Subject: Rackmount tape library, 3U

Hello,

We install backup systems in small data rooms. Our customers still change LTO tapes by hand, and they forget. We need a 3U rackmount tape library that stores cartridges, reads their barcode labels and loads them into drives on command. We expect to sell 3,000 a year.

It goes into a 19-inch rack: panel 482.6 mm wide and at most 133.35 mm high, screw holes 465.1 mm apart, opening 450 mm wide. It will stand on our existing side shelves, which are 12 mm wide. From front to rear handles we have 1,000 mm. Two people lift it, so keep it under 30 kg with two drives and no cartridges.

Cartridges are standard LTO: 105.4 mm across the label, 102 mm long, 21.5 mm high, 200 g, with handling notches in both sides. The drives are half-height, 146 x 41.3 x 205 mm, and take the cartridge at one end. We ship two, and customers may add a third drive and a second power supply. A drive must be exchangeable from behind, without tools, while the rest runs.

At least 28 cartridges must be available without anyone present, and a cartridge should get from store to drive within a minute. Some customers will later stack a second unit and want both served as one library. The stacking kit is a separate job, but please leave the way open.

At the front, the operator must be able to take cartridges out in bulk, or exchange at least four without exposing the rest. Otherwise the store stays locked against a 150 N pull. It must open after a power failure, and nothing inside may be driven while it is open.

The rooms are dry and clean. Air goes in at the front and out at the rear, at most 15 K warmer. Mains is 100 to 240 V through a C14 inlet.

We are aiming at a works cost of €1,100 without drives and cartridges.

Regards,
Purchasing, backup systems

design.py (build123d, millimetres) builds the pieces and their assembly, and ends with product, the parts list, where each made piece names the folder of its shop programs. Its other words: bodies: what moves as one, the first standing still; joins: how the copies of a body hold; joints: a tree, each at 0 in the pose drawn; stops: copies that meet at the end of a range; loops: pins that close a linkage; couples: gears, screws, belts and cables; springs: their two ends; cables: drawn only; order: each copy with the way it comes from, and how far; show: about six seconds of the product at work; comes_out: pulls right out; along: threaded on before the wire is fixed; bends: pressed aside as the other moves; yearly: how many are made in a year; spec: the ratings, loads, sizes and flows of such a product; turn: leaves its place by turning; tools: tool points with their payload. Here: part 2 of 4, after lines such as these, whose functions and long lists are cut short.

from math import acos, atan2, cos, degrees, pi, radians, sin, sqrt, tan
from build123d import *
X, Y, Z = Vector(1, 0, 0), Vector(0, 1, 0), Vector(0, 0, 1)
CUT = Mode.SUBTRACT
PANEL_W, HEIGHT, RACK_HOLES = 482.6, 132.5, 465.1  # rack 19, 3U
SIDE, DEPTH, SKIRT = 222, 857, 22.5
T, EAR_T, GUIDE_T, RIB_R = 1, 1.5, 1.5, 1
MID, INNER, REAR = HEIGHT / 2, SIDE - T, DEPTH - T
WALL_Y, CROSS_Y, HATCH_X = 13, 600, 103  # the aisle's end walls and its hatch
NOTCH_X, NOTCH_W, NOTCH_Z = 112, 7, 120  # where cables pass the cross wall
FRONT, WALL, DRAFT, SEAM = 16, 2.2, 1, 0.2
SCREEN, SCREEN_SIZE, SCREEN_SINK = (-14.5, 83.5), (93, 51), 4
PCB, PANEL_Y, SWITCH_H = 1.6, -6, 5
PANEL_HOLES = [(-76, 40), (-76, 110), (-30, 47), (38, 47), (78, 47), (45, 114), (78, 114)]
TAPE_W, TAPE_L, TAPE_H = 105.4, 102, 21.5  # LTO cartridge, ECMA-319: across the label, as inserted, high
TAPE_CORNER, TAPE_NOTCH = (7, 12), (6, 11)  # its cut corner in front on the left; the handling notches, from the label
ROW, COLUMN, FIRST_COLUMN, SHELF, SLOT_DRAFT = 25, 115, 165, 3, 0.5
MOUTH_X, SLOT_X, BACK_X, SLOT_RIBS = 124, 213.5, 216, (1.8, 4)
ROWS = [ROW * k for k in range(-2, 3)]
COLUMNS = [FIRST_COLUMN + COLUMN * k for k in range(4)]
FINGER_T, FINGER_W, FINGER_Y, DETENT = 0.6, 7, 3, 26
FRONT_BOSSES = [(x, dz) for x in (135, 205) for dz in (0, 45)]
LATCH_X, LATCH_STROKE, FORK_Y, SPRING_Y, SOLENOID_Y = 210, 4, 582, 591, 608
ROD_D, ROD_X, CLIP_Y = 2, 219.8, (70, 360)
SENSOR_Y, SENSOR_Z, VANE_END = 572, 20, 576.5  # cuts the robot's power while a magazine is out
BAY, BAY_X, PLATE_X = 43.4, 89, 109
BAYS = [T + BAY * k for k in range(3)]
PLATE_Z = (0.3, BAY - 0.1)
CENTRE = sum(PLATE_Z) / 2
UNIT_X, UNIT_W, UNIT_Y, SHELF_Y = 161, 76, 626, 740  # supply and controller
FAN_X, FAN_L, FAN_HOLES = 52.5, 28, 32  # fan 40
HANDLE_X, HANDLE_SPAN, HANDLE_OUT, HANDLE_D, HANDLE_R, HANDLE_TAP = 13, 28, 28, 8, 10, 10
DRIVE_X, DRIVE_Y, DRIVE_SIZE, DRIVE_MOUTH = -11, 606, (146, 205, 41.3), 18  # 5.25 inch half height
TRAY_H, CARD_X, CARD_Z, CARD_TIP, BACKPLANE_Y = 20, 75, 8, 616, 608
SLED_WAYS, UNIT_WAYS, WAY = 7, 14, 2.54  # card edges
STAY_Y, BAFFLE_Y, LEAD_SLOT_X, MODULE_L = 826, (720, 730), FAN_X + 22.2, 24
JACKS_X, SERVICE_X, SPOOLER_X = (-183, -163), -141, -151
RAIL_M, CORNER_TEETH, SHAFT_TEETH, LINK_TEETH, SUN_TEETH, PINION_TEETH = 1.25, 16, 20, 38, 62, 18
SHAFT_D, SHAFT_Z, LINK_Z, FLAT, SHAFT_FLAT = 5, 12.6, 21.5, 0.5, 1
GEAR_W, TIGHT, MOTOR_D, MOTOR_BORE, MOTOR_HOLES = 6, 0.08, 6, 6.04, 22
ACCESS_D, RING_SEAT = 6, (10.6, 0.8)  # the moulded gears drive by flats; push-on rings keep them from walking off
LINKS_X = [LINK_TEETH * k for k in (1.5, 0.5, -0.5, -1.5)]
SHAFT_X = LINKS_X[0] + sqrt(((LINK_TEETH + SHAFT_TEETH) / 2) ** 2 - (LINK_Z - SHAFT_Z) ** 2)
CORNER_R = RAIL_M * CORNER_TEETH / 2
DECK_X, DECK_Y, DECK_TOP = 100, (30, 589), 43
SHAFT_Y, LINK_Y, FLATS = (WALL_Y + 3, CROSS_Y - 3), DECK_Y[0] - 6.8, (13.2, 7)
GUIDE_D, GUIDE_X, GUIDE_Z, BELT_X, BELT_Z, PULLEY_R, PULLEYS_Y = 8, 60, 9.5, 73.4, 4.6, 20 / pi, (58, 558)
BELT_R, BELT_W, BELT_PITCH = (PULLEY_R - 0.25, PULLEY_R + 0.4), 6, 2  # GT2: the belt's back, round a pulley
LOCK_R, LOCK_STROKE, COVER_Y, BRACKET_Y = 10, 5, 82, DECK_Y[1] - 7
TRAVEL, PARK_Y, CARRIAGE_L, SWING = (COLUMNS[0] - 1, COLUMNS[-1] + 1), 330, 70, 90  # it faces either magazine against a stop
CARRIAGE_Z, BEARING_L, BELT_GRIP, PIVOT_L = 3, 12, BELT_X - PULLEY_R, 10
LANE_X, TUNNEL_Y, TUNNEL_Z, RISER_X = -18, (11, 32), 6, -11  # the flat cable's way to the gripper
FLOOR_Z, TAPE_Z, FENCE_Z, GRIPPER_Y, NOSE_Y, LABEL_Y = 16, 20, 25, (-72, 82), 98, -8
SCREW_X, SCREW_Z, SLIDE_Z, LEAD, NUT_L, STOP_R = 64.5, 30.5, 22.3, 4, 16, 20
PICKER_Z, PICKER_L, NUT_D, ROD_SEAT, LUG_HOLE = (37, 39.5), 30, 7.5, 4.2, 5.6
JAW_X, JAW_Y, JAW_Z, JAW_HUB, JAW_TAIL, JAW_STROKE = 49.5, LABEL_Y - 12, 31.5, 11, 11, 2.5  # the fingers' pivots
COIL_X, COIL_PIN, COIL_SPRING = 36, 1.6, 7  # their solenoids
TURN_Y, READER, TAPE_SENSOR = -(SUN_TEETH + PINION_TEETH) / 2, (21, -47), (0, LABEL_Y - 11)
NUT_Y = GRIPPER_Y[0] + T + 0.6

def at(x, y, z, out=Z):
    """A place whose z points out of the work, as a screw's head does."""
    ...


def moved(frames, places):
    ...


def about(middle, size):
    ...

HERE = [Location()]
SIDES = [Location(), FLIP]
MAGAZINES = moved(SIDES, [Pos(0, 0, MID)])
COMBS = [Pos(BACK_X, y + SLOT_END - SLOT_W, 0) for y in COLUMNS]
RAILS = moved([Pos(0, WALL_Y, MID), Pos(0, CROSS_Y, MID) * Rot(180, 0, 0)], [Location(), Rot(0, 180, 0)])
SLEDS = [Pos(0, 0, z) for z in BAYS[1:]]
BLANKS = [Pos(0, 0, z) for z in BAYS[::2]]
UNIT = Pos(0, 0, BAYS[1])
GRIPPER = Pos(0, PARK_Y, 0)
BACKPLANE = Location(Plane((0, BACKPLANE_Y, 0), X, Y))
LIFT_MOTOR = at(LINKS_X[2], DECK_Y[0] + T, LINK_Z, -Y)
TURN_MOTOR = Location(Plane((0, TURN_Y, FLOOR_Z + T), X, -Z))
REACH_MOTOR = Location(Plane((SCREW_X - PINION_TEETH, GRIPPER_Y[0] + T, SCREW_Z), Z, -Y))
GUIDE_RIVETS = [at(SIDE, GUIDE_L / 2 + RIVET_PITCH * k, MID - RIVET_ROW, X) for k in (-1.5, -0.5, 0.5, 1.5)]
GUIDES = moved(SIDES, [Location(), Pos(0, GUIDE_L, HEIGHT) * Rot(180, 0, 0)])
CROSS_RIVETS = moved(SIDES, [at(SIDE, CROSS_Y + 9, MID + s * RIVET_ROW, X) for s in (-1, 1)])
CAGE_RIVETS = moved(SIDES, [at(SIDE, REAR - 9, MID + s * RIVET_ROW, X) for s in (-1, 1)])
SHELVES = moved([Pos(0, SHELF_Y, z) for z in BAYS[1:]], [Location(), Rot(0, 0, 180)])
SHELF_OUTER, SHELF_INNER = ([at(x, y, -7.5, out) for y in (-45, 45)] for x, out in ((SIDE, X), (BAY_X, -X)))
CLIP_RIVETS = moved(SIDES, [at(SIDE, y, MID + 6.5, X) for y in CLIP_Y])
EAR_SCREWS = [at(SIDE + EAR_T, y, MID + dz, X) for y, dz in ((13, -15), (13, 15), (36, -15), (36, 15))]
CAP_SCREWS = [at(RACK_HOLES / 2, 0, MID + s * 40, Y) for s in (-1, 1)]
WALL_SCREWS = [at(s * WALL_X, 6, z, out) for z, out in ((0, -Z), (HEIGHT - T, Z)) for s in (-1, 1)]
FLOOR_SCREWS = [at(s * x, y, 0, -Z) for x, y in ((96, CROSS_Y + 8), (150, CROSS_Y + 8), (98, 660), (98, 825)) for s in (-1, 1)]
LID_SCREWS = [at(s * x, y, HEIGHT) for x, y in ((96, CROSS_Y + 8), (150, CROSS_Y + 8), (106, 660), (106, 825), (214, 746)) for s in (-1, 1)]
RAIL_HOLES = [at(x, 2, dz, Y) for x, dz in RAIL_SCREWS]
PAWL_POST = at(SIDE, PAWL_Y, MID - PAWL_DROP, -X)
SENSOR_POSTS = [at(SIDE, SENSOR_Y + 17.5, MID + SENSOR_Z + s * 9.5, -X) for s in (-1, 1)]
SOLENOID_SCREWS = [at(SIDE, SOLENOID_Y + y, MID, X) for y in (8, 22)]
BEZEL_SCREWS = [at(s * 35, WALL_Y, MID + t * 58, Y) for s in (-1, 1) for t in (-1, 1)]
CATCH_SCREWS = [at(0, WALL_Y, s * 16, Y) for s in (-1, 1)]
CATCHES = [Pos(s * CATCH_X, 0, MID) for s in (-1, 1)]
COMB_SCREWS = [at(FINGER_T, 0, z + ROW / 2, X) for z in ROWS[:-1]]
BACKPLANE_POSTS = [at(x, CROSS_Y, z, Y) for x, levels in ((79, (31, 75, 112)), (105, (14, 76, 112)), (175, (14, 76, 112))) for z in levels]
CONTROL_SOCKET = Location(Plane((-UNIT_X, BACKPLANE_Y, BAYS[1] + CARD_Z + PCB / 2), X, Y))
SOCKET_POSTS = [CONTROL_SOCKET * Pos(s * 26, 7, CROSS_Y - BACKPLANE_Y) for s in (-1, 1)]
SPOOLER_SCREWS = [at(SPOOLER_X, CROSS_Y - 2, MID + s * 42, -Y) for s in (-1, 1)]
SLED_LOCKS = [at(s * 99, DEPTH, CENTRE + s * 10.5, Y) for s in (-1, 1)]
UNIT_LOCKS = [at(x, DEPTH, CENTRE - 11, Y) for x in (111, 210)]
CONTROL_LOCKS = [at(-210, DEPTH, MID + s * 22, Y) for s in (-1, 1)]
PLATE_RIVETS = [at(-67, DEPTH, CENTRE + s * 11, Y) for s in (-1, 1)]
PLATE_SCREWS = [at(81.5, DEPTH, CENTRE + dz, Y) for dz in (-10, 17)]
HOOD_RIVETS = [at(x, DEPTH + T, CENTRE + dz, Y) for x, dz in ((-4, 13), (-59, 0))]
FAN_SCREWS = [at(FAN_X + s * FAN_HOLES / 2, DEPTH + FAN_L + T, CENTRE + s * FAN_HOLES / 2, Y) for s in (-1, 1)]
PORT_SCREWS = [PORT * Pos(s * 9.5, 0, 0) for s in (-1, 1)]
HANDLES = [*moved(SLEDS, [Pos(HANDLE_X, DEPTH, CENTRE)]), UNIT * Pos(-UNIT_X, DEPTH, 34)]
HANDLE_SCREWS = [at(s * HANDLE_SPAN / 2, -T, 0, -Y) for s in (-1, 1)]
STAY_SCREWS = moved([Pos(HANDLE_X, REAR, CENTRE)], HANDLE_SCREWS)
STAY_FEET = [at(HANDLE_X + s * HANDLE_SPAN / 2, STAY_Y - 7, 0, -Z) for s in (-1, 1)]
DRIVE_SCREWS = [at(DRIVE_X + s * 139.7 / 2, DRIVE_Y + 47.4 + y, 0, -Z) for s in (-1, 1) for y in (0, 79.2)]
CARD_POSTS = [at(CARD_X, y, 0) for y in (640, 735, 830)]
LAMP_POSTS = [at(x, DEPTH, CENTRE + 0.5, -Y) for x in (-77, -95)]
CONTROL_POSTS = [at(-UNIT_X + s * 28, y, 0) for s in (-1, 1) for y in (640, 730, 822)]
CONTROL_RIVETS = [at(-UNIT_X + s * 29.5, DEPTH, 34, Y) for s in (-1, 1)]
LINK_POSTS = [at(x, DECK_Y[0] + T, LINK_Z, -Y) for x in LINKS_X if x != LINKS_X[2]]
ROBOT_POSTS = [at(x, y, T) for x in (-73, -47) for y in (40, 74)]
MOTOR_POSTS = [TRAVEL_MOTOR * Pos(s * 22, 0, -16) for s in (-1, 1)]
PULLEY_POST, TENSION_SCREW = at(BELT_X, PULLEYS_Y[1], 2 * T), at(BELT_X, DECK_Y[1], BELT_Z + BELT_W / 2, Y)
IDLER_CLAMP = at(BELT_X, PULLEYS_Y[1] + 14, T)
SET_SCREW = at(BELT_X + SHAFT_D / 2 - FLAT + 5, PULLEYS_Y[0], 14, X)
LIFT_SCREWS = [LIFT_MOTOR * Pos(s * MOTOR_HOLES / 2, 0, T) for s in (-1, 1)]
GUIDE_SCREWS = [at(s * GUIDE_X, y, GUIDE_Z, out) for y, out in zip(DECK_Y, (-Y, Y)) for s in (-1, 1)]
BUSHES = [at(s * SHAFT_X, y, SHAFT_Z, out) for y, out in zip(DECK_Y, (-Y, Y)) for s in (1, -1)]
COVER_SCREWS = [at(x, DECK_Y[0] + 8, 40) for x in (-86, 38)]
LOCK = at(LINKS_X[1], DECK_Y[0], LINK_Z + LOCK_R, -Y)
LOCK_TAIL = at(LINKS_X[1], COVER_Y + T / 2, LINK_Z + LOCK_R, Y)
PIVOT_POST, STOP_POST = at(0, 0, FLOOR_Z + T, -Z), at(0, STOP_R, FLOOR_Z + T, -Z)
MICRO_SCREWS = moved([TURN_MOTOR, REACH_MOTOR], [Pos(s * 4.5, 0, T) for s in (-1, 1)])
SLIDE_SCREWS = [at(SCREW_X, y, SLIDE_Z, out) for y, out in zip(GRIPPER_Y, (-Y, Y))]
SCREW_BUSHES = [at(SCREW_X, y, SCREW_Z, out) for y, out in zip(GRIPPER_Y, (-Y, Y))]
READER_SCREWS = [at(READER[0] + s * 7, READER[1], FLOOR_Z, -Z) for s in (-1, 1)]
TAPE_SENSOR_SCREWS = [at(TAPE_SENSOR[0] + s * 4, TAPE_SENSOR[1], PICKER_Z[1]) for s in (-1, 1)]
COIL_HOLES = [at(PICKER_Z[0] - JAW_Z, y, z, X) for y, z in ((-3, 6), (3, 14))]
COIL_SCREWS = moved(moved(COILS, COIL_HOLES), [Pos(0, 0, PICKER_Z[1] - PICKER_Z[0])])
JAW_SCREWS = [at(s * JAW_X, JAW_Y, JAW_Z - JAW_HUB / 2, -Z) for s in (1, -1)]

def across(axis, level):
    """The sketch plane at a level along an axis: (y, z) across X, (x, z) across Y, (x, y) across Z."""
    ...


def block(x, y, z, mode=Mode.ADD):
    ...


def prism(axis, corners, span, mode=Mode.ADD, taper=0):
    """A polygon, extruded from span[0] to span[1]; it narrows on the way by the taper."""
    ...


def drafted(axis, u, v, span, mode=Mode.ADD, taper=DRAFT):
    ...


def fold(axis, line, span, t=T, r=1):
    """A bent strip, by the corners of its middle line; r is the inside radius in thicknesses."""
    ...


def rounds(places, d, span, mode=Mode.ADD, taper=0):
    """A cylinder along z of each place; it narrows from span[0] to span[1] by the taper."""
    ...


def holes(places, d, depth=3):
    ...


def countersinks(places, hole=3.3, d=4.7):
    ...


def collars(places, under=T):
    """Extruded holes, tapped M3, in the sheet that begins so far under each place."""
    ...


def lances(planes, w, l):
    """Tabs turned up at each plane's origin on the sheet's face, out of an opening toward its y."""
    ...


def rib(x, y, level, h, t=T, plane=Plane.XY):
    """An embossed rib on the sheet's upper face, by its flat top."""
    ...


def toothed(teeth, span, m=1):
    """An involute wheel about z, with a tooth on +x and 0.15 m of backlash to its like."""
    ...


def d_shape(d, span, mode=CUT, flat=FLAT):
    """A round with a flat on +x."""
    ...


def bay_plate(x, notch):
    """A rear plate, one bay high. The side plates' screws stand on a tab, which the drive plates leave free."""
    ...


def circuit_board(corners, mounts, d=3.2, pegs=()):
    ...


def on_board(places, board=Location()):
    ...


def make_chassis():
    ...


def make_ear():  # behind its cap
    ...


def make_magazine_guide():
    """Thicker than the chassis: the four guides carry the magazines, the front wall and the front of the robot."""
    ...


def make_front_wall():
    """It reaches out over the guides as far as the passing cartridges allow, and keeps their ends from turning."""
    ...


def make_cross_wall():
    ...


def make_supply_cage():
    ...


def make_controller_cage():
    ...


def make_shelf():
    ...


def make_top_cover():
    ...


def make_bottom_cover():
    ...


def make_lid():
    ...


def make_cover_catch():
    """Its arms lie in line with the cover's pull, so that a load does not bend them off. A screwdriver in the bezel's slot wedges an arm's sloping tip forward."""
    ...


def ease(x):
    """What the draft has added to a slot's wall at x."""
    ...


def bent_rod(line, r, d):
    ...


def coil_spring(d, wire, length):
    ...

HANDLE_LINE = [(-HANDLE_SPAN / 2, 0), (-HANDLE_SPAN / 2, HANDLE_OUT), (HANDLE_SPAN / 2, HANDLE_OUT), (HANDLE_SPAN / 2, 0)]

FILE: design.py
def make_handle():
    with BuildPart() as handle:
        add(bent_rod(HANDLE_LINE, HANDLE_R, HANDLE_D))
        holes(HANDLE_SCREWS, 4, HANDLE_TAP + T)
        holes(HANDLE_SCREWS, 3.3, HANDLE_TAP + T + 2)
    return handle.part


def make_drive_blank():
    with BuildPart() as blank:
        bay_plate(about(0, 2 * PLATE_X - 0.4), True)
        holes(SLED_LOCKS + [at(98.5, DEPTH, 4, Y)], 3.4)
    return blank.part

def make_supply_blank():
    with BuildPart() as blank:
        bay_plate((PLATE_X + 0.2, INNER - 0.3), False)
        holes(UNIT_LOCKS, 3.4)
    return blank.part


def make_controller_tray():
    y = REAR - T / 2
    left, right = about(-UNIT_X, UNIT_W - T)
    with BuildPart() as tray:
        fold(Y, [(left, BAY - 1.4), (left, T / 2), (right, T / 2), (right, BAY - 1.4)], (UNIT_Y, REAR - 2))
        for x, s in ((left, 1), (right, -1)):
            fold(Z, [(x, y - 6), (x, y), (x + s * 13, y)], about(33, 17))
        holes(CONTROL_RIVETS, 3.1)
        holes(CONTROL_POSTS, 4.2)
    return tray.part


def make_controller_plate():
    sill = BAYS[1] + CARD_Z + PCB
    with BuildPart() as plate:
        block((0.3 - INNER, -PLATE_X - 0.2), (REAR, DEPTH), (BAYS[0] + PLATE_Z[0], BAYS[2] + PLATE_Z[1]))
        with BuildSketch(across(Y, REAR)):
            with Locations(*[(-UNIT_X, MID + s * 42) for s in (-1, 1)]), GridLocations(17.5, 4, 5, 9):
                SlotOverall(15.5, 2.4)
        extrude(amount=-T, mode=CUT)
        for x in JACKS_X:
            block(about(x, 16.4), (REAR, DEPTH), about(sill + 6.75, 13.9), CUT)
        block(about(SERVICE_X, 13.6), (REAR, DEPTH), about(sill + 2.85, 6.2), CUT)
        holes(moved([UNIT], CONTROL_RIVETS), 3.1)
        holes(moved(HANDLES[2:], HANDLE_SCREWS), 4.5)
        holes(CONTROL_LOCKS, 5.6)
    return plate.part


def card(x, width, ways, end):
    """A board's outline, with a card edge of so many ways in front."""
    edge, (left, right) = about(x, ways * WAY + 1), about(x, width)
    return [(edge[0], CARD_TIP), (edge[1], CARD_TIP), (edge[1], UNIT_Y), (right, UNIT_Y), (right, end), (left, end), (left, UNIT_Y), (edge[0], UNIT_Y)]


SLED_OUTLINE, CONTROL_OUTLINE = card(CARD_X, 23, SLED_WAYS, 845), card(-UNIT_X, 68, UNIT_WAYS, REAR - 3)
LAMP_BOARD = Location(Plane((0, DEPTH - 6 - PCB, 0), X, Y))
LAMP_OUTLINE = [(x, -CENTRE - z) for x, z in ((-103, -4), (-70.8, -4), (-70.8, 11), (-103, 11))]
BACKPLANE_OUTLINE = [(x, -z) for x, z in ((63, 6), (182, 6), (182, 118), (63, 118))]
SERVICE_PEGS = [(SERVICE_X + s * 6.6, DEPTH - 10.3, 2.3) for s in (-1, 1)]
SOCKETS = [[(x, -level - CARD_Z - PCB / 2) for level in levels] for x, levels in ((CARD_X, BAYS), (UNIT_X, BAYS[1:]))]
CAPACITORS = [(130.5, -16), (149.5, -16), (121, -32.5), (140, -32.5), (159, -32.5)]  # draw the crosshead in when the power fails


def make_sled_board():
    return circuit_board(SLED_OUTLINE, on_board(CARD_POSTS))


def make_lamp_board():
    return circuit_board(LAMP_OUTLINE, on_board(LAMP_POSTS, LAMP_BOARD))


def make_controller_board():
    return circuit_board(CONTROL_OUTLINE, on_board(CONTROL_POSTS),
                         pegs=[(x + s * dx, DEPTH - dy, d) for x in JACKS_X for s in (-1, 1) for dx, dy, d in ((5.7, 10.9, 3.25), (7.75, 14, 1.6))] + SERVICE_PEGS)


def make_backplane():
    return circuit_board(BACKPLANE_OUTLINE, on_board(BACKPLANE_POSTS, BACKPLANE))


# ---- Robot

def make_gear_rail():
    """On the wall y = 0, about its middle. 34 teeth span 3U within 0.2 and run from cover to cover, so that the next module's follow on."""
    line, pitch, half = SHAFT_X + CORNER_R, pi * RAIL_M, MID - T - 0.15
    tip, root, groove = line - RAIL_M, line + 1.25 * RAIL_M, about(DECK_X - T / 2, T + 0.5)
    flank = lambda x: pitch / 4 - 0.08 + (x - line) * tan(radians(20))
    teeth = [(x, pitch * (k + 0.5) + s * flank(x)) for k in range(-17, 17) for x, s in ((root, -1), (tip, -1), (tip, 1), (root, 1))]
    with BuildPart() as rail:
        block((83, groove[1] + 2.2), (0, 2), (-half, half))
        prism(Y, [(groove[0], teeth[0][1]), *teeth, (groove[0], teeth[-1][1])], (2, 9))
        drafted(Y, (groove[1], groove[1] + 2.2), (-MID, MID), (2, 9), taper=0.5)
        drafted(Y, (0, SIDE), (-half, half), (0, 9), Mode.INTERSECT, 0.5)
        for s in (-1, 1):  # the groove's mouths
            prism(Y, [(groove[0] - 1, s * MID), (DECK_X - T / 2, s * (half - 5)), (groove[1] + 1, s * MID)], (9, 2), CUT, 0.5)
        countersinks(RAIL_HOLES)
    return rail.part


def make_platform():
    x, z, (front, rear) = DECK_X - T / 2, 1.5 * T, DECK_Y
    with BuildPart() as platform:
        fold(Y, [(-x, 13), (-x, z), (x, z), (x, 13)], (front + 3, rear - 3))
        fold(X, [(front + T / 2, 37), (front + T / 2, z), (rear - T / 2, z), (rear - T / 2, 19)], about(0, 2 * DECK_X - 6))
        block(about(0, 2 * SHAFT_X - 16), (rear - T, rear), (14, 19), CUT)  # the cartridge passes over
        for s in (-1, 1):
            fold(X, [(front + T / 2, 30), (front + T / 2, 38.5), (front + 13, 38.5)], about(COVER_SCREWS[s > 0].position.X, 14))
            for tongue in ((WALL_Y + 2.3, front + 6), (rear - 6, CROSS_Y - 2.3)):  # run in the rails' grooves
                block(about(s * x, T), tongue, (4, DECK_TOP))
        lances([Plane((0, y + s * (CARRIAGE_L + T) / 2, 2 * T), s * X, Z) for y, s in zip(TRAVEL, (-1, 1))], 16, 5)  # travel stops
        holes([at(0, y, T) for y in (200, 450)], 25)  # finger holes
        holes(LINK_POSTS + ROBOT_POSTS + MOTOR_POSTS, 4.2)
        holes([*BUSHES, LOCK], 7)
        holes([LIFT_MOTOR], 10.2)
        holes([IDLER_CLAMP], 3)
        countersinks([*LIFT_SCREWS, *GUIDE_SCREWS, TENSION_SCREW])
        collars(COVER_SCREWS)
    return platform.part

def make_idler_bracket():
    """Slides on the platform's floor; a jack screw draws it back until each run of the belt has 10 N, and a nut then clamps it."""
    y, z = BRACKET_Y - T / 2, 2.5 * T
    with BuildPart() as bracket:
        fold(X, [(PULLEYS_Y[1] - 8, z), (y, z), (y, 13)], about(BELT_X, 14))
        holes([PULLEY_POST], 3)
        with BuildSketch(Plane(IDLER_CLAMP)):
            SlotCenterToCenter(4, 3.4, rotation=90)
        extrude(amount=2 * T, mode=CUT)
        collars([TENSION_SCREW], DECK_Y[1] - BRACKET_Y)
    return bracket.part


def make_motor_cover():
    with BuildPart() as cover:
        fold(X, [(DECK_Y[0], 39.5), (COVER_Y, 39.5), (COVER_Y, 24)], about(0, 2 * DECK_X - 6))
        holes(COVER_SCREWS, 3.4)
        holes([LOCK_TAIL], 7)
        block(about(LOCK.position.X, 3.6), (DECK_Y[0], DECK_Y[0] + 22), (39, 40), CUT)
        with BuildSketch(across(Z, 39)):
            with Locations((-62, 60)), GridLocations(12, 5, 5, 5):
                SlotOverall(9, 2.4)
        extrude(amount=T, mode=CUT)
    return cover.part

def make_lift_shaft():
    length = SHAFT_Y[1] - SHAFT_Y[0]
    with BuildPart() as shaft:
        rounds(HERE, SHAFT_D, (0, -length))
        for flat in ((0, -FLATS[0]), (FLATS[1] - length, -length)):
            block((SHAFT_D / 2 - SHAFT_FLAT, SHAFT_D), about(0, SHAFT_D), flat, CUT)
    return shaft.part


def webbed(teeth, width, hub, length, m=1):
    """A moulded wheel: rim, web and hub, cored from behind."""
    toothed(teeth, (-width, 0), m)
    rounds(HERE, m * (teeth - 2.5) - 4, (-width, -2), CUT, DRAFT)
    rounds(HERE, hub, (-2, -length), taper=DRAFT)


def make_corner_gear():
    with BuildPart() as gear:
        webbed(CORNER_TEETH, GEAR_W, 9, FLATS[1], RAIL_M)
        rounds(HERE, RING_SEAT[0], (0, -RING_SEAT[1]), CUT)
        d_shape(SHAFT_D - TIGHT, (-8, 0), flat=SHAFT_FLAT)
    return gear.part


def make_shaft_gear():
    """Filled nylon bears only a light press; the flat's end and the corner gear keep it in place."""
    with BuildPart() as gear:
        webbed(SHAFT_TEETH, GEAR_W, 9, GEAR_W)
        d_shape(SHAFT_D - TIGHT / 2, (-8, 0), flat=SHAFT_FLAT)
    return gear.part


def make_link_gear():
    with BuildPart() as gear:
        webbed(LINK_TEETH, GEAR_W, 9.5, 6.6)
        holes([Rot(0, 0, 60 * k) * Pos(LOCK_R, 0, 0) for k in range(6)], 6.5)  # for the lock
        holes(HERE, 4.35, 7)
    return gear.part


def make_motor_gear():
    with BuildPart() as gear:
        toothed(LINK_TEETH, (-GEAR_W, 0))
        d_shape(MOTOR_BORE, (-8, 0))
        holes([Pos(s * MOTOR_HOLES / 2, 0, 0) for s in (-1, 1)], ACCESS_D, GEAR_W)  # for the motor's screws
    return gear.part


def make_pinion():
    with BuildPart() as gear:
        webbed(PINION_TEETH, 4.2, 7, 4.2)
        d_shape(3 - TIGHT, (-5, 0))
    return gear.part


def make_lock_bolt():
    with BuildPart() as bolt:
        rounds([at(0, 0, 0, Y)], 5, (-2.5, COVER_Y - DECK_Y[0] + LOCK_STROKE + 2))
        rounds([at(0, T + 0.6 + LOCK_STROKE, 0, Y)], 7, (0, 2))  # stops on the bush
        block(about(0, 3), (14, 22), (0, DECK_TOP - 0.5 - LOCK.position.Z))
    return bolt.part


def rod_ways(span):
    """Round on the belt's side and slotted on the other, so that the rods cannot bind."""
    with BuildPart() as ways:
        with BuildSketch(across(Y, span[0])):
            with Locations((GUIDE_X, GUIDE_Z)):
                Circle(GUIDE_D / 2 + 0.1)
            with Locations((-GUIDE_X, GUIDE_Z)):
                SlotCenterToCenter(0.6, GUIDE_D + 0.2)
        extrude(amount=abs(span[1] - span[0]), dir=Y * (span[1] - span[0]))
    return ways.part


def make_carriage():
    deck, half = (CARRIAGE_Z, CARRIAGE_Z + 2), CARRIAGE_L / 2
    with BuildPart() as carriage:
        block(about(0, 2 * GUIDE_X + 12), (-half, half), deck)
        toothed(SUN_TEETH, (deck[1], 12.5))
        rounds(HERE, SUN_TEETH - 3, (12.5, FLOOR_Z), taper=DRAFT)  # thrust ring
        rounds(HERE, SUN_TEETH - 7, (FLOOR_Z, deck[1]), CUT, DRAFT)
        for s in (-1, 1):  # ribs that stop the turn
            with Locations(Rot(0, 0, s * SWING) * Pos(-s * 3.1, 22, deck[1])):
                Wedge(2, 8, 12, 0.1, 0, 1.9, 12, rotation=(90, 0, 0), align=(Align.CENTER, Align.MIN, Align.CENTER))
            for y in ((-half, BEARING_L - half), (half - BEARING_L, half)):
                drafted(Z, about(s * GUIDE_X, 12), y, (deck[1], FLOOR_Z - 0.8), taper=0.5)
        rounds(HERE, 10.5, (deck[1], FLOOR_Z - 0.3), taper=DRAFT)
        rounds(HERE, 6.6, (deck[0], FLOOR_Z + T - PIVOT_L + 0.1), CUT)
        rounds(HERE, 4.5, (FLOOR_Z, deck[1]), CUT, 0.5)
        drafted(Z, about(BELT_GRIP + 0.4, 5.8), (-12, 12), (deck[0], 13), taper=0.5)
        back, land, grip = BELT_X - BELT_R[1] - 0.05, BELT_X - BELT_R[0] + 0.05, (deck[0], BELT_Z + BELT_W + 0.4)
        block((back, land), (-12, 12), grip, CUT)
        for k in range(-5, 6):  # eleven of the belt's teeth lie in these grooves
            block((back, land + 0.75), about(k * BELT_PITCH, 1.2), grip, CUT)
        block(about(LANE_X, 12), TUNNEL_Y, (deck[0], TUNNEL_Z), CUT)  # the flat cable passes under the teeth and coils round the hub
        add(rod_ways((-half, half)), mode=CUT)
    return carriage.part


def make_gripper():
    """The cartridge slides on ribs, between two fences with flared ends."""
    (rear, front), z, x = GRIPPER_Y, FLOOR_Z + T / 2, TAPE_W / 2 + 0.5 + T / 2
    with BuildPart() as frame:
        block(about(0, 2 * x - 6), (rear + 2, front - 2), about(z, T))
        block(about(0, 82), (0, NOSE_Y), about(z, T))  # carries the cartridge until a slot's shelf has it
        for y in ((rear + 2, rear + 19), (70, front - 2)):
            block((0, SCREW_X + 5.5), y, about(z, T))
        for s, start in ((-1, rear + 8), (1, rear + 22)):
            fold(Y, [(0, z), (s * x, z), (s * x, FENCE_Z)], (start, 58))
            fold(Z, [(s * x, 54), (s * x, 61), (s * (x + 2), 67)], (TAPE_Z, FENCE_Z))
            for run in ((LABEL_Y - 6, 50), (72, NOSE_Y - 7)):  # the gap is for the die that bends the flares
                rib(about(s * 30, 4), run, FLOOR_Z + T, TAPE_Z - FLOOR_Z - T)
        fold(X, [(rear + 6, z), (rear + T / 2, z), (rear + T / 2, 40)], (35, SCREW_X + 5.5))
        fold(X, [(front - 6, z), (front - T / 2, z), (front - T / 2, SCREW_Z + 5.5)], (SCREW_X - 4.5, SCREW_X + 5.5))  # the open finger passes beside it
        with BuildSketch(across(Z, FLOOR_Z)):  # the flat cable comes up here
            with Locations((RISER_X, 0)):
                SlotOverall(14, 3, rotation=90)
        extrude(amount=T, mode=CUT)
        holes([PIVOT_POST, STOP_POST, TURN_MOTOR, REACH_MOTOR], 4.2)
        holes(MICRO_SCREWS, 1.8)
        holes(SLIDE_SCREWS + READER_SCREWS, 2.2)
        holes(SCREW_BUSHES[:1], 5)
        holes(SCREW_BUSHES[1:], 7)
    return frame.part


def make_picker():
    """A crosshead that pushes across the whole label and carries both fingers. It runs on the rod, with a foot on the left fence."""
    (under, top), nose, right, back = PICKER_Z, NUT_Y + PICKER_L, SCREW_X + 5.8, JAW_Y - JAW_TAIL - 6
    heel = GRIPPER_Y[0] + 9
    with BuildPart() as picker:
        prism(Z, [(55, LABEL_Y), (-55, LABEL_Y), (-57, JAW_Y), (-57, heel), (-50, heel), (-44, back), (-11, back), (-11, back + 7), (11, back + 7), (11, back),
                  (40, back), (52, NUT_Y), (right, NUT_Y), (right, nose)], PICKER_Z)
        for s in (-1, 1):  # the tape sensor looks between the two pads
            drafted(Z, about(s * 24, 36), (LABEL_Y - 2.2, LABEL_Y), (under, 28), taper=0.5)
        drafted(Z, (-57, -50), (heel, heel + 2.4), (under, FENCE_Z + 0.1), taper=0.5)
        for lug in ((NUT_Y, NUT_Y + NUT_L), (nose - 3.5, nose)):
            drafted(Z, (2 * SCREW_X - right, right), lug, (under, 24.5), taper=0.5)
            drafted(Z, about(SCREW_X, 8), (lug[0] + 0.2, lug[1] - 0.2), (24.5, SLIDE_Z - 3.8), taper=0.5)
        rounds(JAW_SCREWS, 4.7, (-JAW_HUB, 0), taper=0.5)
        rounds(JAW_SCREWS, 1.8, (0, -8), CUT)
        holes(COIL_SCREWS + TAPE_SENSOR_SCREWS, 2.2)
        for z, d, depth in ((SCREW_Z, NUT_D, NUT_L), (SCREW_Z, LUG_HOLE, PICKER_L), (SLIDE_Z, ROD_SEAT, PICKER_L)):
            holes([at(SCREW_X, NUT_Y, z, Y)], d, depth)
    return picker.part


def make_finger():
    """About its pivot; turned over, it is the left one. The hook lies 2.5 deep in the notch and outside the pivot, so that a pull closes it."""
    side, label = TAPE_W / 2 - JAW_X, LABEL_Y - JAW_Y
    inner, outer, bite, catch, nose = side + 0.5, side + 3.1, side - 2.5, label + TAPE_NOTCH[0] + 0.7, label + TAPE_NOTCH[1] - 0.5
    with BuildPart() as finger:
        prism(Z, [(0, 0), (3.5, -1), (outer, 8), (outer, label + 1.5), (outer - 1, nose - 3), (side + 1.2, nose), (side, nose), (bite, nose - 2.2), (bite, catch), (inner, catch),
                  (inner, label - 1.5), (0, 3)], (0, 3), taper=0.5)
        rounds(HERE, 8.4, (0, JAW_HUB / 2 - 0.15), taper=DRAFT)
        block((-3, 3), (-JAW_TAIL - 2.5, 0), (0, 0.8))
        mirror(about=Plane.XY)
        holes(HERE, 4.8, JAW_HUB)
        block(about(0, COIL_PIN + 0.15), (-JAW_TAIL - 2.5, 1.5 - JAW_TAIL), (-1, 1), CUT)
    return finger.part


JAW_SPRING_D, JAW_SPRING_WIRE, JAW_SPRING_FREE = 5.5, 0.35, 12


def make_finger_spring():
    return coil_spring(JAW_SPRING_D, JAW_SPRING_WIRE, COIL_SPRING)


ROBOT_OUTLINE = [(-97, 34), (-38, 34), (-38, 80), (-97, 80)]


def make_robot_board():
    return circuit_board(ROBOT_OUTLINE, on_board(ROBOT_POSTS))


# ---- Bought parts, to their outlines

def turned(*profile):
    """A round part about z, by (radius, z) corners."""
    with BuildPart() as part:
        with BuildSketch(Plane.XZ):
            Polygon(*profile, align=None)
        revolve(axis=Axis.Z)
    return part.part


def recessed(part, top, size):
    with BuildPart() as screw:
        add(part)
        for turn in (0, 90):
            with Locations((0, 0, top)):
                Box(size, size / 4, size / 2, rotation=(0, 0, turn), mode=CUT)
    return screw.part


def pan_screw(d, length, head, high):
    return recessed(turned((0, -length), (0.38 * d, -length), (d / 2, 0.12 * d - length), (d / 2, 0), (head / 2, 0), (head / 2, 0.45 * high),
                           (0.29 * head, high), (0, high)), high, 0.5 * head)


def flush_screw(d, length, head):
    return recessed(turned((0, -length), (d / 2, -length), (d / 2, (d - head) / 2), (head / 2, 0), (0, 0)), 0, 0.5 * head)


def wafer_screw(d, length):
    return recessed(turned((0, -length), (d / 2, -length), (d / 2, 0), (3, 0), (3, 0.8), (0, 0.8)), 0.8, 2)


def tube(d, bore, z0, z1):
    return turned((bore / 2, z0), (d / 2, z0), (d / 2, z1), (bore / 2, z1))


def clip_bush(bore, d):
    return turned((bore / 2, 0.6), (d / 2 + 1, 0.6), (d / 2 + 1, 0), (d / 2, 0), (d / 2, -T), (d / 2 + 0.4, -T), (d / 2, -T - 0.6), (bore / 2, -T - 0.6))


def make_thin_nut():
    with BuildPart() as nut:
        with BuildSketch():
            RegularPolygon(2.75, 6, major_radius=False)
            Circle(1.5, mode=CUT)
        extrude(amount=1.5)
    return nut.part


def make_rivet(grip):
    return turned((0, 1.8), (1.6, 1.3), (2.63, 0), (1.5, 0), (1.5, -grip), (2.63, -grip), (1.6, -grip - 1.3), (0, -grip - 1.8))


def make_rack_screw():  # the screw and its retainer as one piece
    return recessed(turned((0, -10), (2.5, -10), (2.5, -EAR_T), (3.2, -EAR_T), (3.2, 0), (4.5, 0), (4.5, 12), (3.2, 12), (3.2, 13.5), (0, 14)), 14, 4.5)


def make_ferrule():
    return turned((1.55, -T), (2.8, -T), (2.8, 0), (4.2, 0), (4.2, 8), (1.55, 8))


def make_thumbscrew():
    with BuildPart() as screw:
        add(recessed(turned((0, -3.2), (1.5, -3.2), (1.5, 8), (4.3, 8), (4.3, 2), (5.8, 2), (5.8, 12), (4.8, 13), (0, 13)), 13, 4.5))
        rounds([Rot(0, 0, 30 * k) * Pos(6, 0, 0) for k in range(12)], 1.2, (5, 13), CUT)
    return screw.part


def make_rod_clip():
    with BuildPart() as clip:
        prism(Y, [(INNER, -2.4), (INNER - 3.6, -2.4), (INNER - 3.6, 2.4), (INNER - 1, 2.4), (INNER - 1, 10), (INNER, 10)], (-4, 4))
        block((ROD_X - 1.2, INNER), (-4, 4), (-1.2, 1.2), CUT)
        holes([at(INNER, 0, 6.5, X)], 3.1)
    return clip.part


def make_sensor():
    x, z = (SIDE - 13, SIDE - 6), MID + SENSOR_Z
    with BuildPart() as sensor:
        block(x, (SENSOR_Y, SENSOR_Y + 14), about(z, 13))
        block(x, (SENSOR_Y + 14, SENSOR_Y + 22.2), about(z, 25.4))
        block(x, (SENSOR_Y, SENSOR_Y + 9), about(z, 5), CUT)
        holes(SENSOR_POSTS, 3.2, 14)
    return sensor.part


def make_cable_grommet():
    with BuildPart() as grommet:
        block(about(0, NOTCH_W + 4), (-1, T + 1), (NOTCH_Z - 2, HEIGHT - T))
        block(about(0, NOTCH_W + 4), (0, T), (NOTCH_Z - 2, HEIGHT - T), CUT)
        block(about(0, NOTCH_W), (0, T), (NOTCH_Z, HEIGHT - T))
        holes([at(0, 0, NOTCH_Z + NOTCH_W / 2, Y)], 4)
        block(about(0, 1), (-1, T + 1), (NOTCH_Z + NOTCH_W / 2, HEIGHT), CUT)
    return grommet.part


def make_cable_clamp():
    with BuildPart() as clamp:
        block(about(0, 16), (-4, 4), (0, 5))
        block(about(0, 14), (-4, 4), (1.2, 3.8), CUT)
    return clamp.part


def make_solenoid():
    """About the plunger's axis z, from the face that the spring bears on."""
    with BuildPart() as frame:
        block((-9, INNER - LATCH_X), (-10, 10), (0, 30))
        rounds(HERE, 8.15, (0, 10), CUT)
        rounds(HERE, 9.2, (10, 20 + LATCH_STROKE), CUT)
        rounds([at(INNER - LATCH_X, 0, screw.position.Y - SOLENOID_Y, X) for screw in SOLENOID_SCREWS], 3, (0, -4.5), CUT)
    return frame.part


def make_plunger():
    fork, groove = FORK_Y - SOLENOID_Y, SPRING_Y - SOLENOID_Y
    with BuildPart() as plunger:
        add(turned((0, fork - 3.5), (4, fork - 3.5), (4, groove - 0.75), (3, groove - 0.75), (3, groove), (4, groove), (4, 10), (4.5, 10), (4.5, 20), (0, 20)))
        holes([at(0, 0, fork, X)], ROD_D, 5)
    return plunger.part


def make_finger_solenoid():
    """About the plunger's axis z, from the face that the spring bears on."""
    with BuildPart() as frame:
        block(about(0, 2 * (PICKER_Z[0] - JAW_Z)), (-6, 6), (0, 20.5))
        rounds(HERE, 4.1, (0, 6), CUT)
        rounds(HERE, 4.7, (6, 14 + JAW_STROKE), CUT)
        rounds(COIL_HOLES, 2, (0, -3.5), CUT)
    return frame.part


def make_finger_plunger():
    pin, groove = COIL_X - JAW_X, -COIL_SPRING
    with BuildPart() as plunger:
        add(turned((0, pin - 2.5), (2, pin - 2.5), (2, groove - 0.65), (1.6, groove - 0.65), (1.6, groove), (2, groove), (2, 6), (2.3, 6), (2.3, 14), (0, 14)))
        block(about(0, 1.9), (-2, 2), (pin - 2.5, pin + 4), CUT)
        rounds([at(0, 0, pin, X)], COIL_PIN, (-1.5, 1.5))
    return plunger.part


def e_clip(groove, d, t):
    with BuildPart() as clip:
        add(tube(d, groove, 0, t))
        block(about(0, 0.86 * groove), (0, d), (0, t), CUT)
    return clip.part


def make_cartridge():  # LTO
    """From the label's lower edge toward +y."""
    with BuildPart() as cartridge:
        block(about(0, TAPE_W), (0, TAPE_L), (0, TAPE_H))
        fillet(cartridge.edges().filter_by(Axis.Z), 2)
        prism(Z, [(-TAPE_W / 2, TAPE_L), (-TAPE_W / 2, TAPE_L - TAPE_CORNER[1]), (TAPE_CORNER[0] - TAPE_W / 2, TAPE_L)], (0, TAPE_H), CUT)
        for s in (-1, 1):
            block(about(s * TAPE_W / 2, 6), TAPE_NOTCH, (0, TAPE_H), CUT)
            block(about(s * TAPE_W / 2, 3.8), about(TAPE_L - DETENT, 8), (3, TAPE_H - 3), CUT)
        block((-40, 40), (0, 0.5), (2, TAPE_H - 2), CUT)
    return cartridge.part


def make_drive():  # 5.25 inch half height
    w, l, h = DRIVE_SIZE
    with BuildPart() as drive:
        block(about(DRIVE_X, w), (DRIVE_Y, DRIVE_Y + l), (T, T + h))
        block(about(0, TAPE_W + 2), (DRIVE_Y, DRIVE_Y + 115), (T + DRIVE_MOUTH - 0.3, T + DRIVE_MOUTH + TAPE_H + 0.6), CUT)
        block(about(DRIVE_X, w - 10), (DRIVE_Y, DRIVE_Y + l), (T + 6, T + 15), CUT)  # its air passage
        rounds(DRIVE_SCREWS, 3, (0, -5.5), CUT)
    return drive.part


def make_air_baffle():  # shuts the channel beside the drive
    with BuildPart() as foam:
        block((DRIVE_X + DRIVE_SIZE[0] / 2, BAY_X - 4.5), BAFFLE_Y, (CARD_Z + PCB, T + DRIVE_SIZE[2]))
    return foam.part


def make_fan():
    with BuildPart() as fan:
        with BuildSketch():
            RectangleRounded(40, 40, 3)
        extrude(amount=FAN_L)
        for turn in (45, 135, 225, 315):
            with Locations(Rot(0, 0, turn) * Pos(26, 0, FAN_L / 2)):
                Box(11, 24, FAN_L - 8, mode=CUT)
            rounds([Rot(0, 0, turn) * Pos(FAN_HOLES / sqrt(2), 0, 0)], 6.5, (0, FAN_L))
        holes(HERE, 38, FAN_L)
        rounds(HERE, 22, (2, FAN_L - 0.5))
        for turn in range(0, 360, 72):
            with Locations(Rot(0, 0, turn) * Pos(14.2, 0, 12) * Rot(35, 0, 0)):
                Box(8, 0.8, 18)
        for turn in (0, 90):
            with Locations((0, 0, FAN_L - 2)):
                Box(39, 2, 3, rotation=(0, 0, turn))
        holes([Pos(s * FAN_HOLES / 2, t * FAN_HOLES / 2, 0) for s in (-1, 1) for t in (-1, 1)], 3.5, FAN_L)
    return fan.part


def make_optical_module():  # LC duplex; the transceiver and its flanged cage as one piece
    with BuildPart() as module:
        block(about(0, 13.2), about(0, 9.4), (-MODULE_L, 13))
        block(about(0, 23), about(0, 9.4), (-T - 2.5, -T))
        for x in (-3.125, 3.125):
            block(about(x, 4.69), about(-0.8, 4.69), (0, 13), CUT)
            block(about(x, 2.4), (0, 3.6), (0, 13), CUT)
            block(about(x, 4.69), (0, 3.6), (0, 9.9), CUT)
        holes([Pos(s * 9.5, 0, 0) for s in (-1, 1)], 2, 4)
    return module.part


INLET = at(142, DEPTH, CENTRE + 3, Y).position

def make_supply():
    with BuildPart() as supply:
        block(about(UNIT_X, UNIT_W), (UNIT_Y, REAR), (0, BAY - 1.4))
        chamfer(supply.faces().sort_by(Axis.Y)[0].edges(), 2)
        bay_plate((PLATE_X + 0.2, INNER - 0.3), False)
        block(about(UNIT_X, UNIT_WAYS * WAY + 1), (CARD_TIP, UNIT_Y), (CARD_Z, CARD_Z + PCB))
        block(about(INLET.X, 27.5), (DEPTH - 18, DEPTH), about(INLET.Z, 20), CUT)
        block((166, 197), (UNIT_Y, REAR), (12, 39), CUT)  # its air passage
        with BuildSketch(across(Y, REAR)):
            with Locations((181.5, 25.5)), GridLocations(5.2, 5.2, 6, 5):
                Rectangle(4.2, 4.2)
        extrude(amount=-T, mode=CUT)
        holes(UNIT_LOCKS, 5.6)
    return supply.part

def make_inlet():  # C14
    with BuildPart() as inlet:
        block(about(0, 27.5), (-18, 0), about(0, 20))
        prism(Y, [(-24, -3), (-15, -11), (15, -11), (24, -3), (24, 3), (15, 11), (-15, 11), (-24, 3)], (0, 3))
        prism(Y, [(-12.125, -8.15), (12.125, -8.15), (12.125, 3.5), (7.5, 8.15), (-7.5, 8.15), (-12.125, 3.5)], (-15.5, 3), CUT)
        for x, z, tip in ((-7, -2, -1.5), (7, -2, -1.5), (0, 2, 1.5)):
            block(about(x, 2), (-15.5, tip), about(z, 4))
    return inlet.part


def edge_socket(ways, ears=False):
    """A card-edge socket on z = 0, with a funnel."""
    slot, top = ways * WAY + 1.4, 14
    with BuildPart() as socket:
        block(about(0, slot + 4), about(0, 9), (0, top))
        floor = CARD_TIP - BACKPLANE_Y - (0 if ears else PCB) - 0.5
        block(about(0, slot), about(0, PCB + 0.2), (floor, top), CUT)
        drafted(Z, about(0, slot + 3), about(0, PCB + 3.2), (top, top - 1.5), CUT, 45)
        if ears:
            block(about(0, 60), (-4.5, 11), (0, PCB))
            holes(moved([CONTROL_SOCKET.inverse()], heads(SOCKET_POSTS, 8)), 3.4)
    return socket.part


def make_usb_socket(length):  # USB A, with its mouth toward +z
    with BuildPart() as socket:
        block(about(0, 13.1), about(0, 5.7), (0, length))
        block(about(0, 12.5), about(0, 5.1), (length - 9, length), CUT)
        block(about(0, 11), (0.3, 2.1), (length - 9, length - 0.5))
    return socket.part


def make_network_jack():  # RJ45, with its mouth toward +y
    with BuildPart() as jack:
        block(about(0, 16), (-21, 0), (0, 13.5))
        block(about(0, 11.9), (-11, 0), (5, 11.8), CUT)
        block(about(0, 6.3), (-11, 0), (3.3, 5), CUT)
        block(about(0, 4.06), (-11, 0), (1.6, 5), CUT)
        block(about(0, 6.3), (-11, -2.4), (1.6, 5), CUT)
    return jack.part


def make_display():
    with BuildPart() as display:
        block(about(SCREEN[0], 105.5), (SCREEN_SINK - FRONT, PANEL_Y), about(SCREEN[1] + 1.5, 67.2))
    return display.part


def make_spooler():
    with BuildPart() as spooler:
        rounds([at(SPOOLER_X, CROSS_Y, MID, -Y)], 72, (0, 22))
        block(about(SPOOLER_X, 12), (CROSS_Y - 2, CROSS_Y), about(MID, 96))
        block((SPOOLER_X, SPOOLER_X + 40), (CROSS_Y - 22, CROSS_Y - 4), (MID + 24, MID + 36))
        block((SPOOLER_X + 22, SPOOLER_X + 40), (CROSS_Y - 19, CROSS_Y - 9), (MID + 26, MID + 36), CUT)
        holes(SPOOLER_SCREWS, 3.4)
    return spooler.part


def motor_shaft(d, length):
    """Out of a motor's face at z = 0."""
    with BuildPart() as shaft:
        rounds(HERE, d, (-4, 1))
        d_shape(d, (1, length), Mode.ADD)
    return shaft.part


def make_lift_motor():
    with BuildPart() as motor:
        add(turned((0, -48), (14, -48), (14, -20), (16, -20), (16, 0), (5, 0), (5, T), (MOTOR_D / 2 + 0.05, T), (MOTOR_D / 2 + 0.05, -4.05), (0, -4.05)))
        holes([Pos(s * MOTOR_HOLES / 2, 0, 0) for s in (-1, 1)], 3, 5)
    return motor.part


def make_travel_motor():
    with BuildPart() as motor:
        rounds(HERE, 36, (0, 20))
        block(about(0, 50), about(0, 8), (0, PCB))
        holes([Pos(s * 22, 0, 0) for s in (-1, 1)], 3.4)
        holes(HERE, SHAFT_D + 0.1, 4.05)
    return motor.part


def micro_motor(body, d, length):
    """An N20 gearbox, and behind it a stepper or a DC motor with its encoder."""
    with BuildPart() as motor:
        block(about(0, 12), about(0, 10), (-body, 0))
        rounds(HERE, d, (-length, -body))
        rounds(HERE, 4, (0, 0.7))
        holes(HERE, 3.1, 4.05)
        holes([Pos(s * 4.5, 0, 0) for s in (-1, 1)], 1.6, 3)
    return motor.part


def pulley(bore, top):
    r, z = BELT_R[0], BELT_Z
    return turned((bore / 2, z - 1.2), (8, z - 1.2), (8, z - 0.2), (r, z - 0.2), (r, z + 6.2), (8, z + 6.2), (8, top), (bore / 2, top))


def make_drive_pulley():
    with BuildPart() as wheel:
        add(Pos(BELT_X, PULLEYS_Y[0], 0) * pulley(SHAFT_D, 16.5))
        holes([SET_SCREW], 3, 5.5)
    return wheel.part


def make_belt():  # its back only, without the teeth
    with BuildPart() as belt:
        with BuildSketch(Plane.XY.offset(BELT_Z)):
            with Locations((BELT_X, sum(PULLEYS_Y) / 2)):
                for r, mode in ((BELT_R[1], Mode.ADD), (BELT_R[0], CUT)):
                    SlotCenterToCenter(PULLEYS_Y[1] - PULLEYS_Y[0], 2 * r, rotation=90, mode=mode)
        extrude(amount=BELT_W)
    return belt.part


def guide_rod(d, length, thread):
    return turned((0, 8), (thread / 2, 8), (thread / 2, 0), (d / 2, 0), (d / 2, length), (thread / 2, length), (thread / 2, length - 8), (0, length - 8))


SCREW_L = GRIPPER_Y[1] + 1 - NUT_Y


def make_lead_screw():
    """From its shoulder toward -z; the journal and its flat lie toward +z."""
    with BuildPart() as screw:
        rounds(HERE, 5, (-SCREW_L, -0.05))
        rounds(HERE, 3, (-0.05, 2.25))
        rounds(HERE, 2.3, (2.25, 2.9))  # an E-clip takes the pull
        rounds(HERE, 3, (2.9, 3.6))
        d_shape(3, (3.6, 9.5), Mode.ADD)
    return screw.part


def make_reader():
    with BuildPart() as reader:
        block(about(READER[0], 21), about(READER[1], 14), (FLOOR_Z + T, FLOOR_Z + T + 14))
        block(about(READER[0], 16), about(READER[1] + 7, 1), about(TAPE_Z + 3, 5), CUT)  # it looks under the picker
        holes(READER_SCREWS, 2, 5.5)
    return reader.part


def make_tape_sensor():
    """It rides under the picker, which brings it up to a cartridge in a slot, and to the slots' edges when the robot calibrates."""
    with BuildPart() as sensor:
        block(about(TAPE_SENSOR[0], 14), about(TAPE_SENSOR[1], 8), (PICKER_Z[0] - 8, PICKER_Z[0]))
        block(about(TAPE_SENSOR[0], 6), about(TAPE_SENSOR[1] + 4, 1), about(JAW_Z, 3), CUT)
        holes(TAPE_SENSOR_SCREWS, 2, 6)
    return sensor.part


# ---- Where the copies stand

def meshing(phase, teeth, other, a, b):
    """The angle of a tooth of the wheel at b, if the wheel at a has one at phase."""
    way = degrees(atan2(b[1] - a[1], b[0] - a[0]))
    return way + 180 + 180 / other - (phase - way) * teeth / other


def wheel_at(x, y, z, phase):
    return Location(Plane.XZ.offset(-y)) * Pos(x, z, 0) * Rot(0, 0, phase)


TRAIN = [((SHAFT_X, SHAFT_Z), SHAFT_TEETH), *[((x, LINK_Z), LINK_TEETH) for x in LINKS_X]]
PHASES = [degrees((MID - SHAFT_Z - 14 * pi * RAIL_M) / CORNER_R)]
for (a, teeth), (b, other) in zip(TRAIN, TRAIN[1:]):
    PHASES.append(meshing(PHASES[-1], teeth, other, a, b))
PHASES[2] = min((PHASES[2] + 360 * k / LINK_TEETH for k in range(LINK_TEETH)), key=lambda a: abs(a % 60 - 30))  # a hole at the lock
SHAFTS = [wheel_at(SHAFT_X, SHAFT_Y[0], SHAFT_Z, PHASES[0]), wheel_at(-SHAFT_X, SHAFT_Y[0], SHAFT_Z, 180 - PHASES[0] + 720 / CORNER_TEETH)]
LINKS = [wheel_at(x, LINK_Y, LINK_Z, phase) for x, phase in zip(LINKS_X, PHASES[1:])]
TURN_SHAFT = GRIPPER * TURN_MOTOR * Rot(0, 0, -meshing(0, SUN_TEETH, PINION_TEETH, (0, 0), (0, TURN_Y)))
REACH_SHAFT = GRIPPER * wheel_at(SCREW_X - PINION_TEETH, GRIPPER_Y[0] + T, SCREW_Z, 0)
LEAD_SCREW = GRIPPER * wheel_at(SCREW_X, NUT_Y, SCREW_Z, 180 + 180 / PINION_TEETH)
GEAR_ENDS = moved(SHAFTS, [Location(), Pos(0, 0, SHAFT_Y[0] - SHAFT_Y[1]) * Rot(180, 0, 0)])
PINIONS = [TURN_SHAFT * Pos(0, 0, 8.8), REACH_SHAFT * Pos(0, 0, 7.2), LEAD_SCREW * Pos(0, 0, 7.8)]
SOLENOIDS = moved(SIDES, [Location(Plane((LATCH_X, SOLENOID_Y, MID), X, Y))])
STORED = [Rot(0, 0, -s * 90) * Pos(-s * COLUMNS[column], SLOT_X - 0.2, MID + ROWS[row] - (ROW - SHELF) / 2) * Rot(SLOT_DRAFT, 0, 0) * Pos(0, -TAPE_L, 0)
          for s in (1, -1) for column, row in ((0, 4), (0, 3), (1, 4))]


def heads(posts, length):
    return moved(posts, [Pos(0, 0, length)])


def sled_lists(**lists):
    return {f"{name} {k}": moved([sled], places) for name, places in lists.items() for k, sled in enumerate(SLEDS)}


FIXINGS = {  # piece: {where: places}. The screws and the nut on the robot have a locking patch.
    "Guide rivet": {"guides": moved(GUIDES, GUIDE_RIVETS)},
    "Rivet": {"cross": CROSS_RIVETS, "clips": CLIP_RIVETS, "cages": CAGE_RIVETS + moved(SHELVES, SHELF_OUTER),
              "right shelves": moved(SHELVES[::2], SHELF_INNER), "left shelves": moved(SHELVES[1::2], SHELF_INNER),
              "controller": moved([UNIT], CONTROL_RIVETS), **sled_lists(plate=PLATE_RIVETS, hood=HOOD_RIVETS)},
    "Flush screw": {"ears": moved(SIDES, EAR_SCREWS), "wall": WALL_SCREWS[2:], "floor": FLOOR_SCREWS, "lid": LID_SCREWS, "rails": moved(RAILS, RAIL_HOLES),
                    "solenoids": moved(SIDES, SOLENOID_SCREWS), "lift": LIFT_SCREWS, "rods": GUIDE_SCREWS, **sled_lists(drive=DRIVE_SCREWS, stay=STAY_FEET)},
    "Wall screw": {"wall": WALL_SCREWS[:2]},
    "Pawl screw": {"pawls": heads(moved(SIDES, [PAWL_POST]), 3)},
    "Pan screw": {"spooler": SPOOLER_SCREWS, "blanks": moved(BLANKS[:1], SLED_LOCKS) + moved(BLANKS, UNIT_LOCKS),
                  "links": heads(LINK_POSTS, 8), "cover": COVER_SCREWS, "pivot": heads([GRIPPER * PIVOT_POST], PIVOT_L), **sled_lists(plate=PLATE_SCREWS)},
    "Board screw": {"backplane": heads(BACKPLANE_POSTS + SOCKET_POSTS, 8 + PCB), "controller": heads(moved([UNIT], CONTROL_POSTS), CARD_Z + PCB),
                    "platform": heads(ROBOT_POSTS + MOTOR_POSTS, 16 + PCB), **sled_lists(card=heads(CARD_POSTS, CARD_Z + PCB), lamps=heads(LAMP_POSTS, 6 + PCB))},
    "Sensor screw": {"sensors": heads(moved(SIDES, SENSOR_POSTS), 13)},
    "Standoff 6": {"stop": [GRIPPER * STOP_POST], "sensors": moved(SIDES, SENSOR_POSTS), **sled_lists(lamps=LAMP_POSTS)},
    "Standoff 8": {"backplane": BACKPLANE_POSTS + SOCKET_POSTS, "controller": moved([UNIT], CONTROL_POSTS), "links": LINK_POSTS, **sled_lists(card=CARD_POSTS)},
    "Standoff 10": {"pivot": [GRIPPER * PIVOT_POST]},
    "Standoff 3": {"pawls": moved(SIDES, [PAWL_POST])},
    "Standoff 16": {"platform": ROBOT_POSTS + MOTOR_POSTS},
    "Boss screw": {"bezel": BEZEL_SCREWS, **{f"front {k}": [at(s * x, WALL_Y + SHELF - ease(x), MID + dz, Y) for x, dz in FRONT_BOSSES]
                                             for k, s in enumerate((1, -1))}},
    "Small screw": {"catches": moved(CATCHES, CATCH_SCREWS), "panel": [at(x, PANEL_Y + PCB, z, Y) for x, z in PANEL_HOLES]},
    "Wafer screw": {"fingers": moved([GRIPPER], JAW_SCREWS), **{f"combs {k}": moved([side], moved(COMBS, COMB_SCREWS)) for k, side in enumerate(MAGAZINES)}},
    "Cap screw": {"caps": moved(SIDES, CAP_SCREWS)},
    "Fan screw": sled_lists(fan=FAN_SCREWS),
    "Handle screw": {**sled_lists(handle=STAY_SCREWS), "controller": moved(HANDLES[2:], HANDLE_SCREWS)},
    "M2 screw": {"slide": moved([GRIPPER], SLIDE_SCREWS), "reader": moved([GRIPPER], READER_SCREWS), **sled_lists(port=PORT_SCREWS)},
    "Solenoid screw": {"coils": moved([GRIPPER], COIL_SCREWS), "tape sensor": moved([GRIPPER], TAPE_SENSOR_SCREWS)},
    "Motor screw": {"motors": moved([GRIPPER], MICRO_SCREWS)},
    "Ferrule": {**sled_lists(locks=SLED_LOCKS), "supply": moved([UNIT], UNIT_LOCKS), "controller": CONTROL_LOCKS},
    "Shaft bush": {"lift": [*BUSHES, LOCK], "screw": [GRIPPER * SCREW_BUSHES[1]]},
}


def copies(places, piece):
    """A piece at each of the places, or at all those that FIXINGS lists under its name."""
    return [place * piece for place in (sum(FIXINGS[places].values(), []) if isinstance(places, str) else places)]


if __name__ == "__main__":
    assembly = Compound(children=[
        Location() * make_chassis(),  # Chassis-1
        *copies(SIDES, make_ear()),  # Ear
        *copies(GUIDES, make_magazine_guide()),  # Magazine guide
        Location() * make_front_wall(),  # Front wall-1
        Location() * make_cross_wall(),  # Cross wall-1
        Location() * make_supply_cage(),  # Supply cage-1
        Location() * make_controller_cage(),  # Controller cage-1
        *copies(SHELVES, make_shelf()),  # Shelf
        Location() * make_top_cover(),  # Top cover-1
        Location() * make_bottom_cover(),  # Bottom cover-1
        Location() * make_lid(),  # Lid-1

        *copies(CATCHES, make_cover_catch()),  # Cover catch
        *copies(RAILS, make_gear_rail()),  # Gear rail
        Location() * make_spooler(),  # Spooler-1
        *copies([Pos(s * NOTCH_X, CROSS_Y, 0) for s in (1, -1)], make_cable_grommet()),  # Cable grommet
        *copies(moved(SIDES, [at(RACK_HOLES / 2, -EAR_T, MID, -Y)]), make_rack_screw()),  # Rack screw
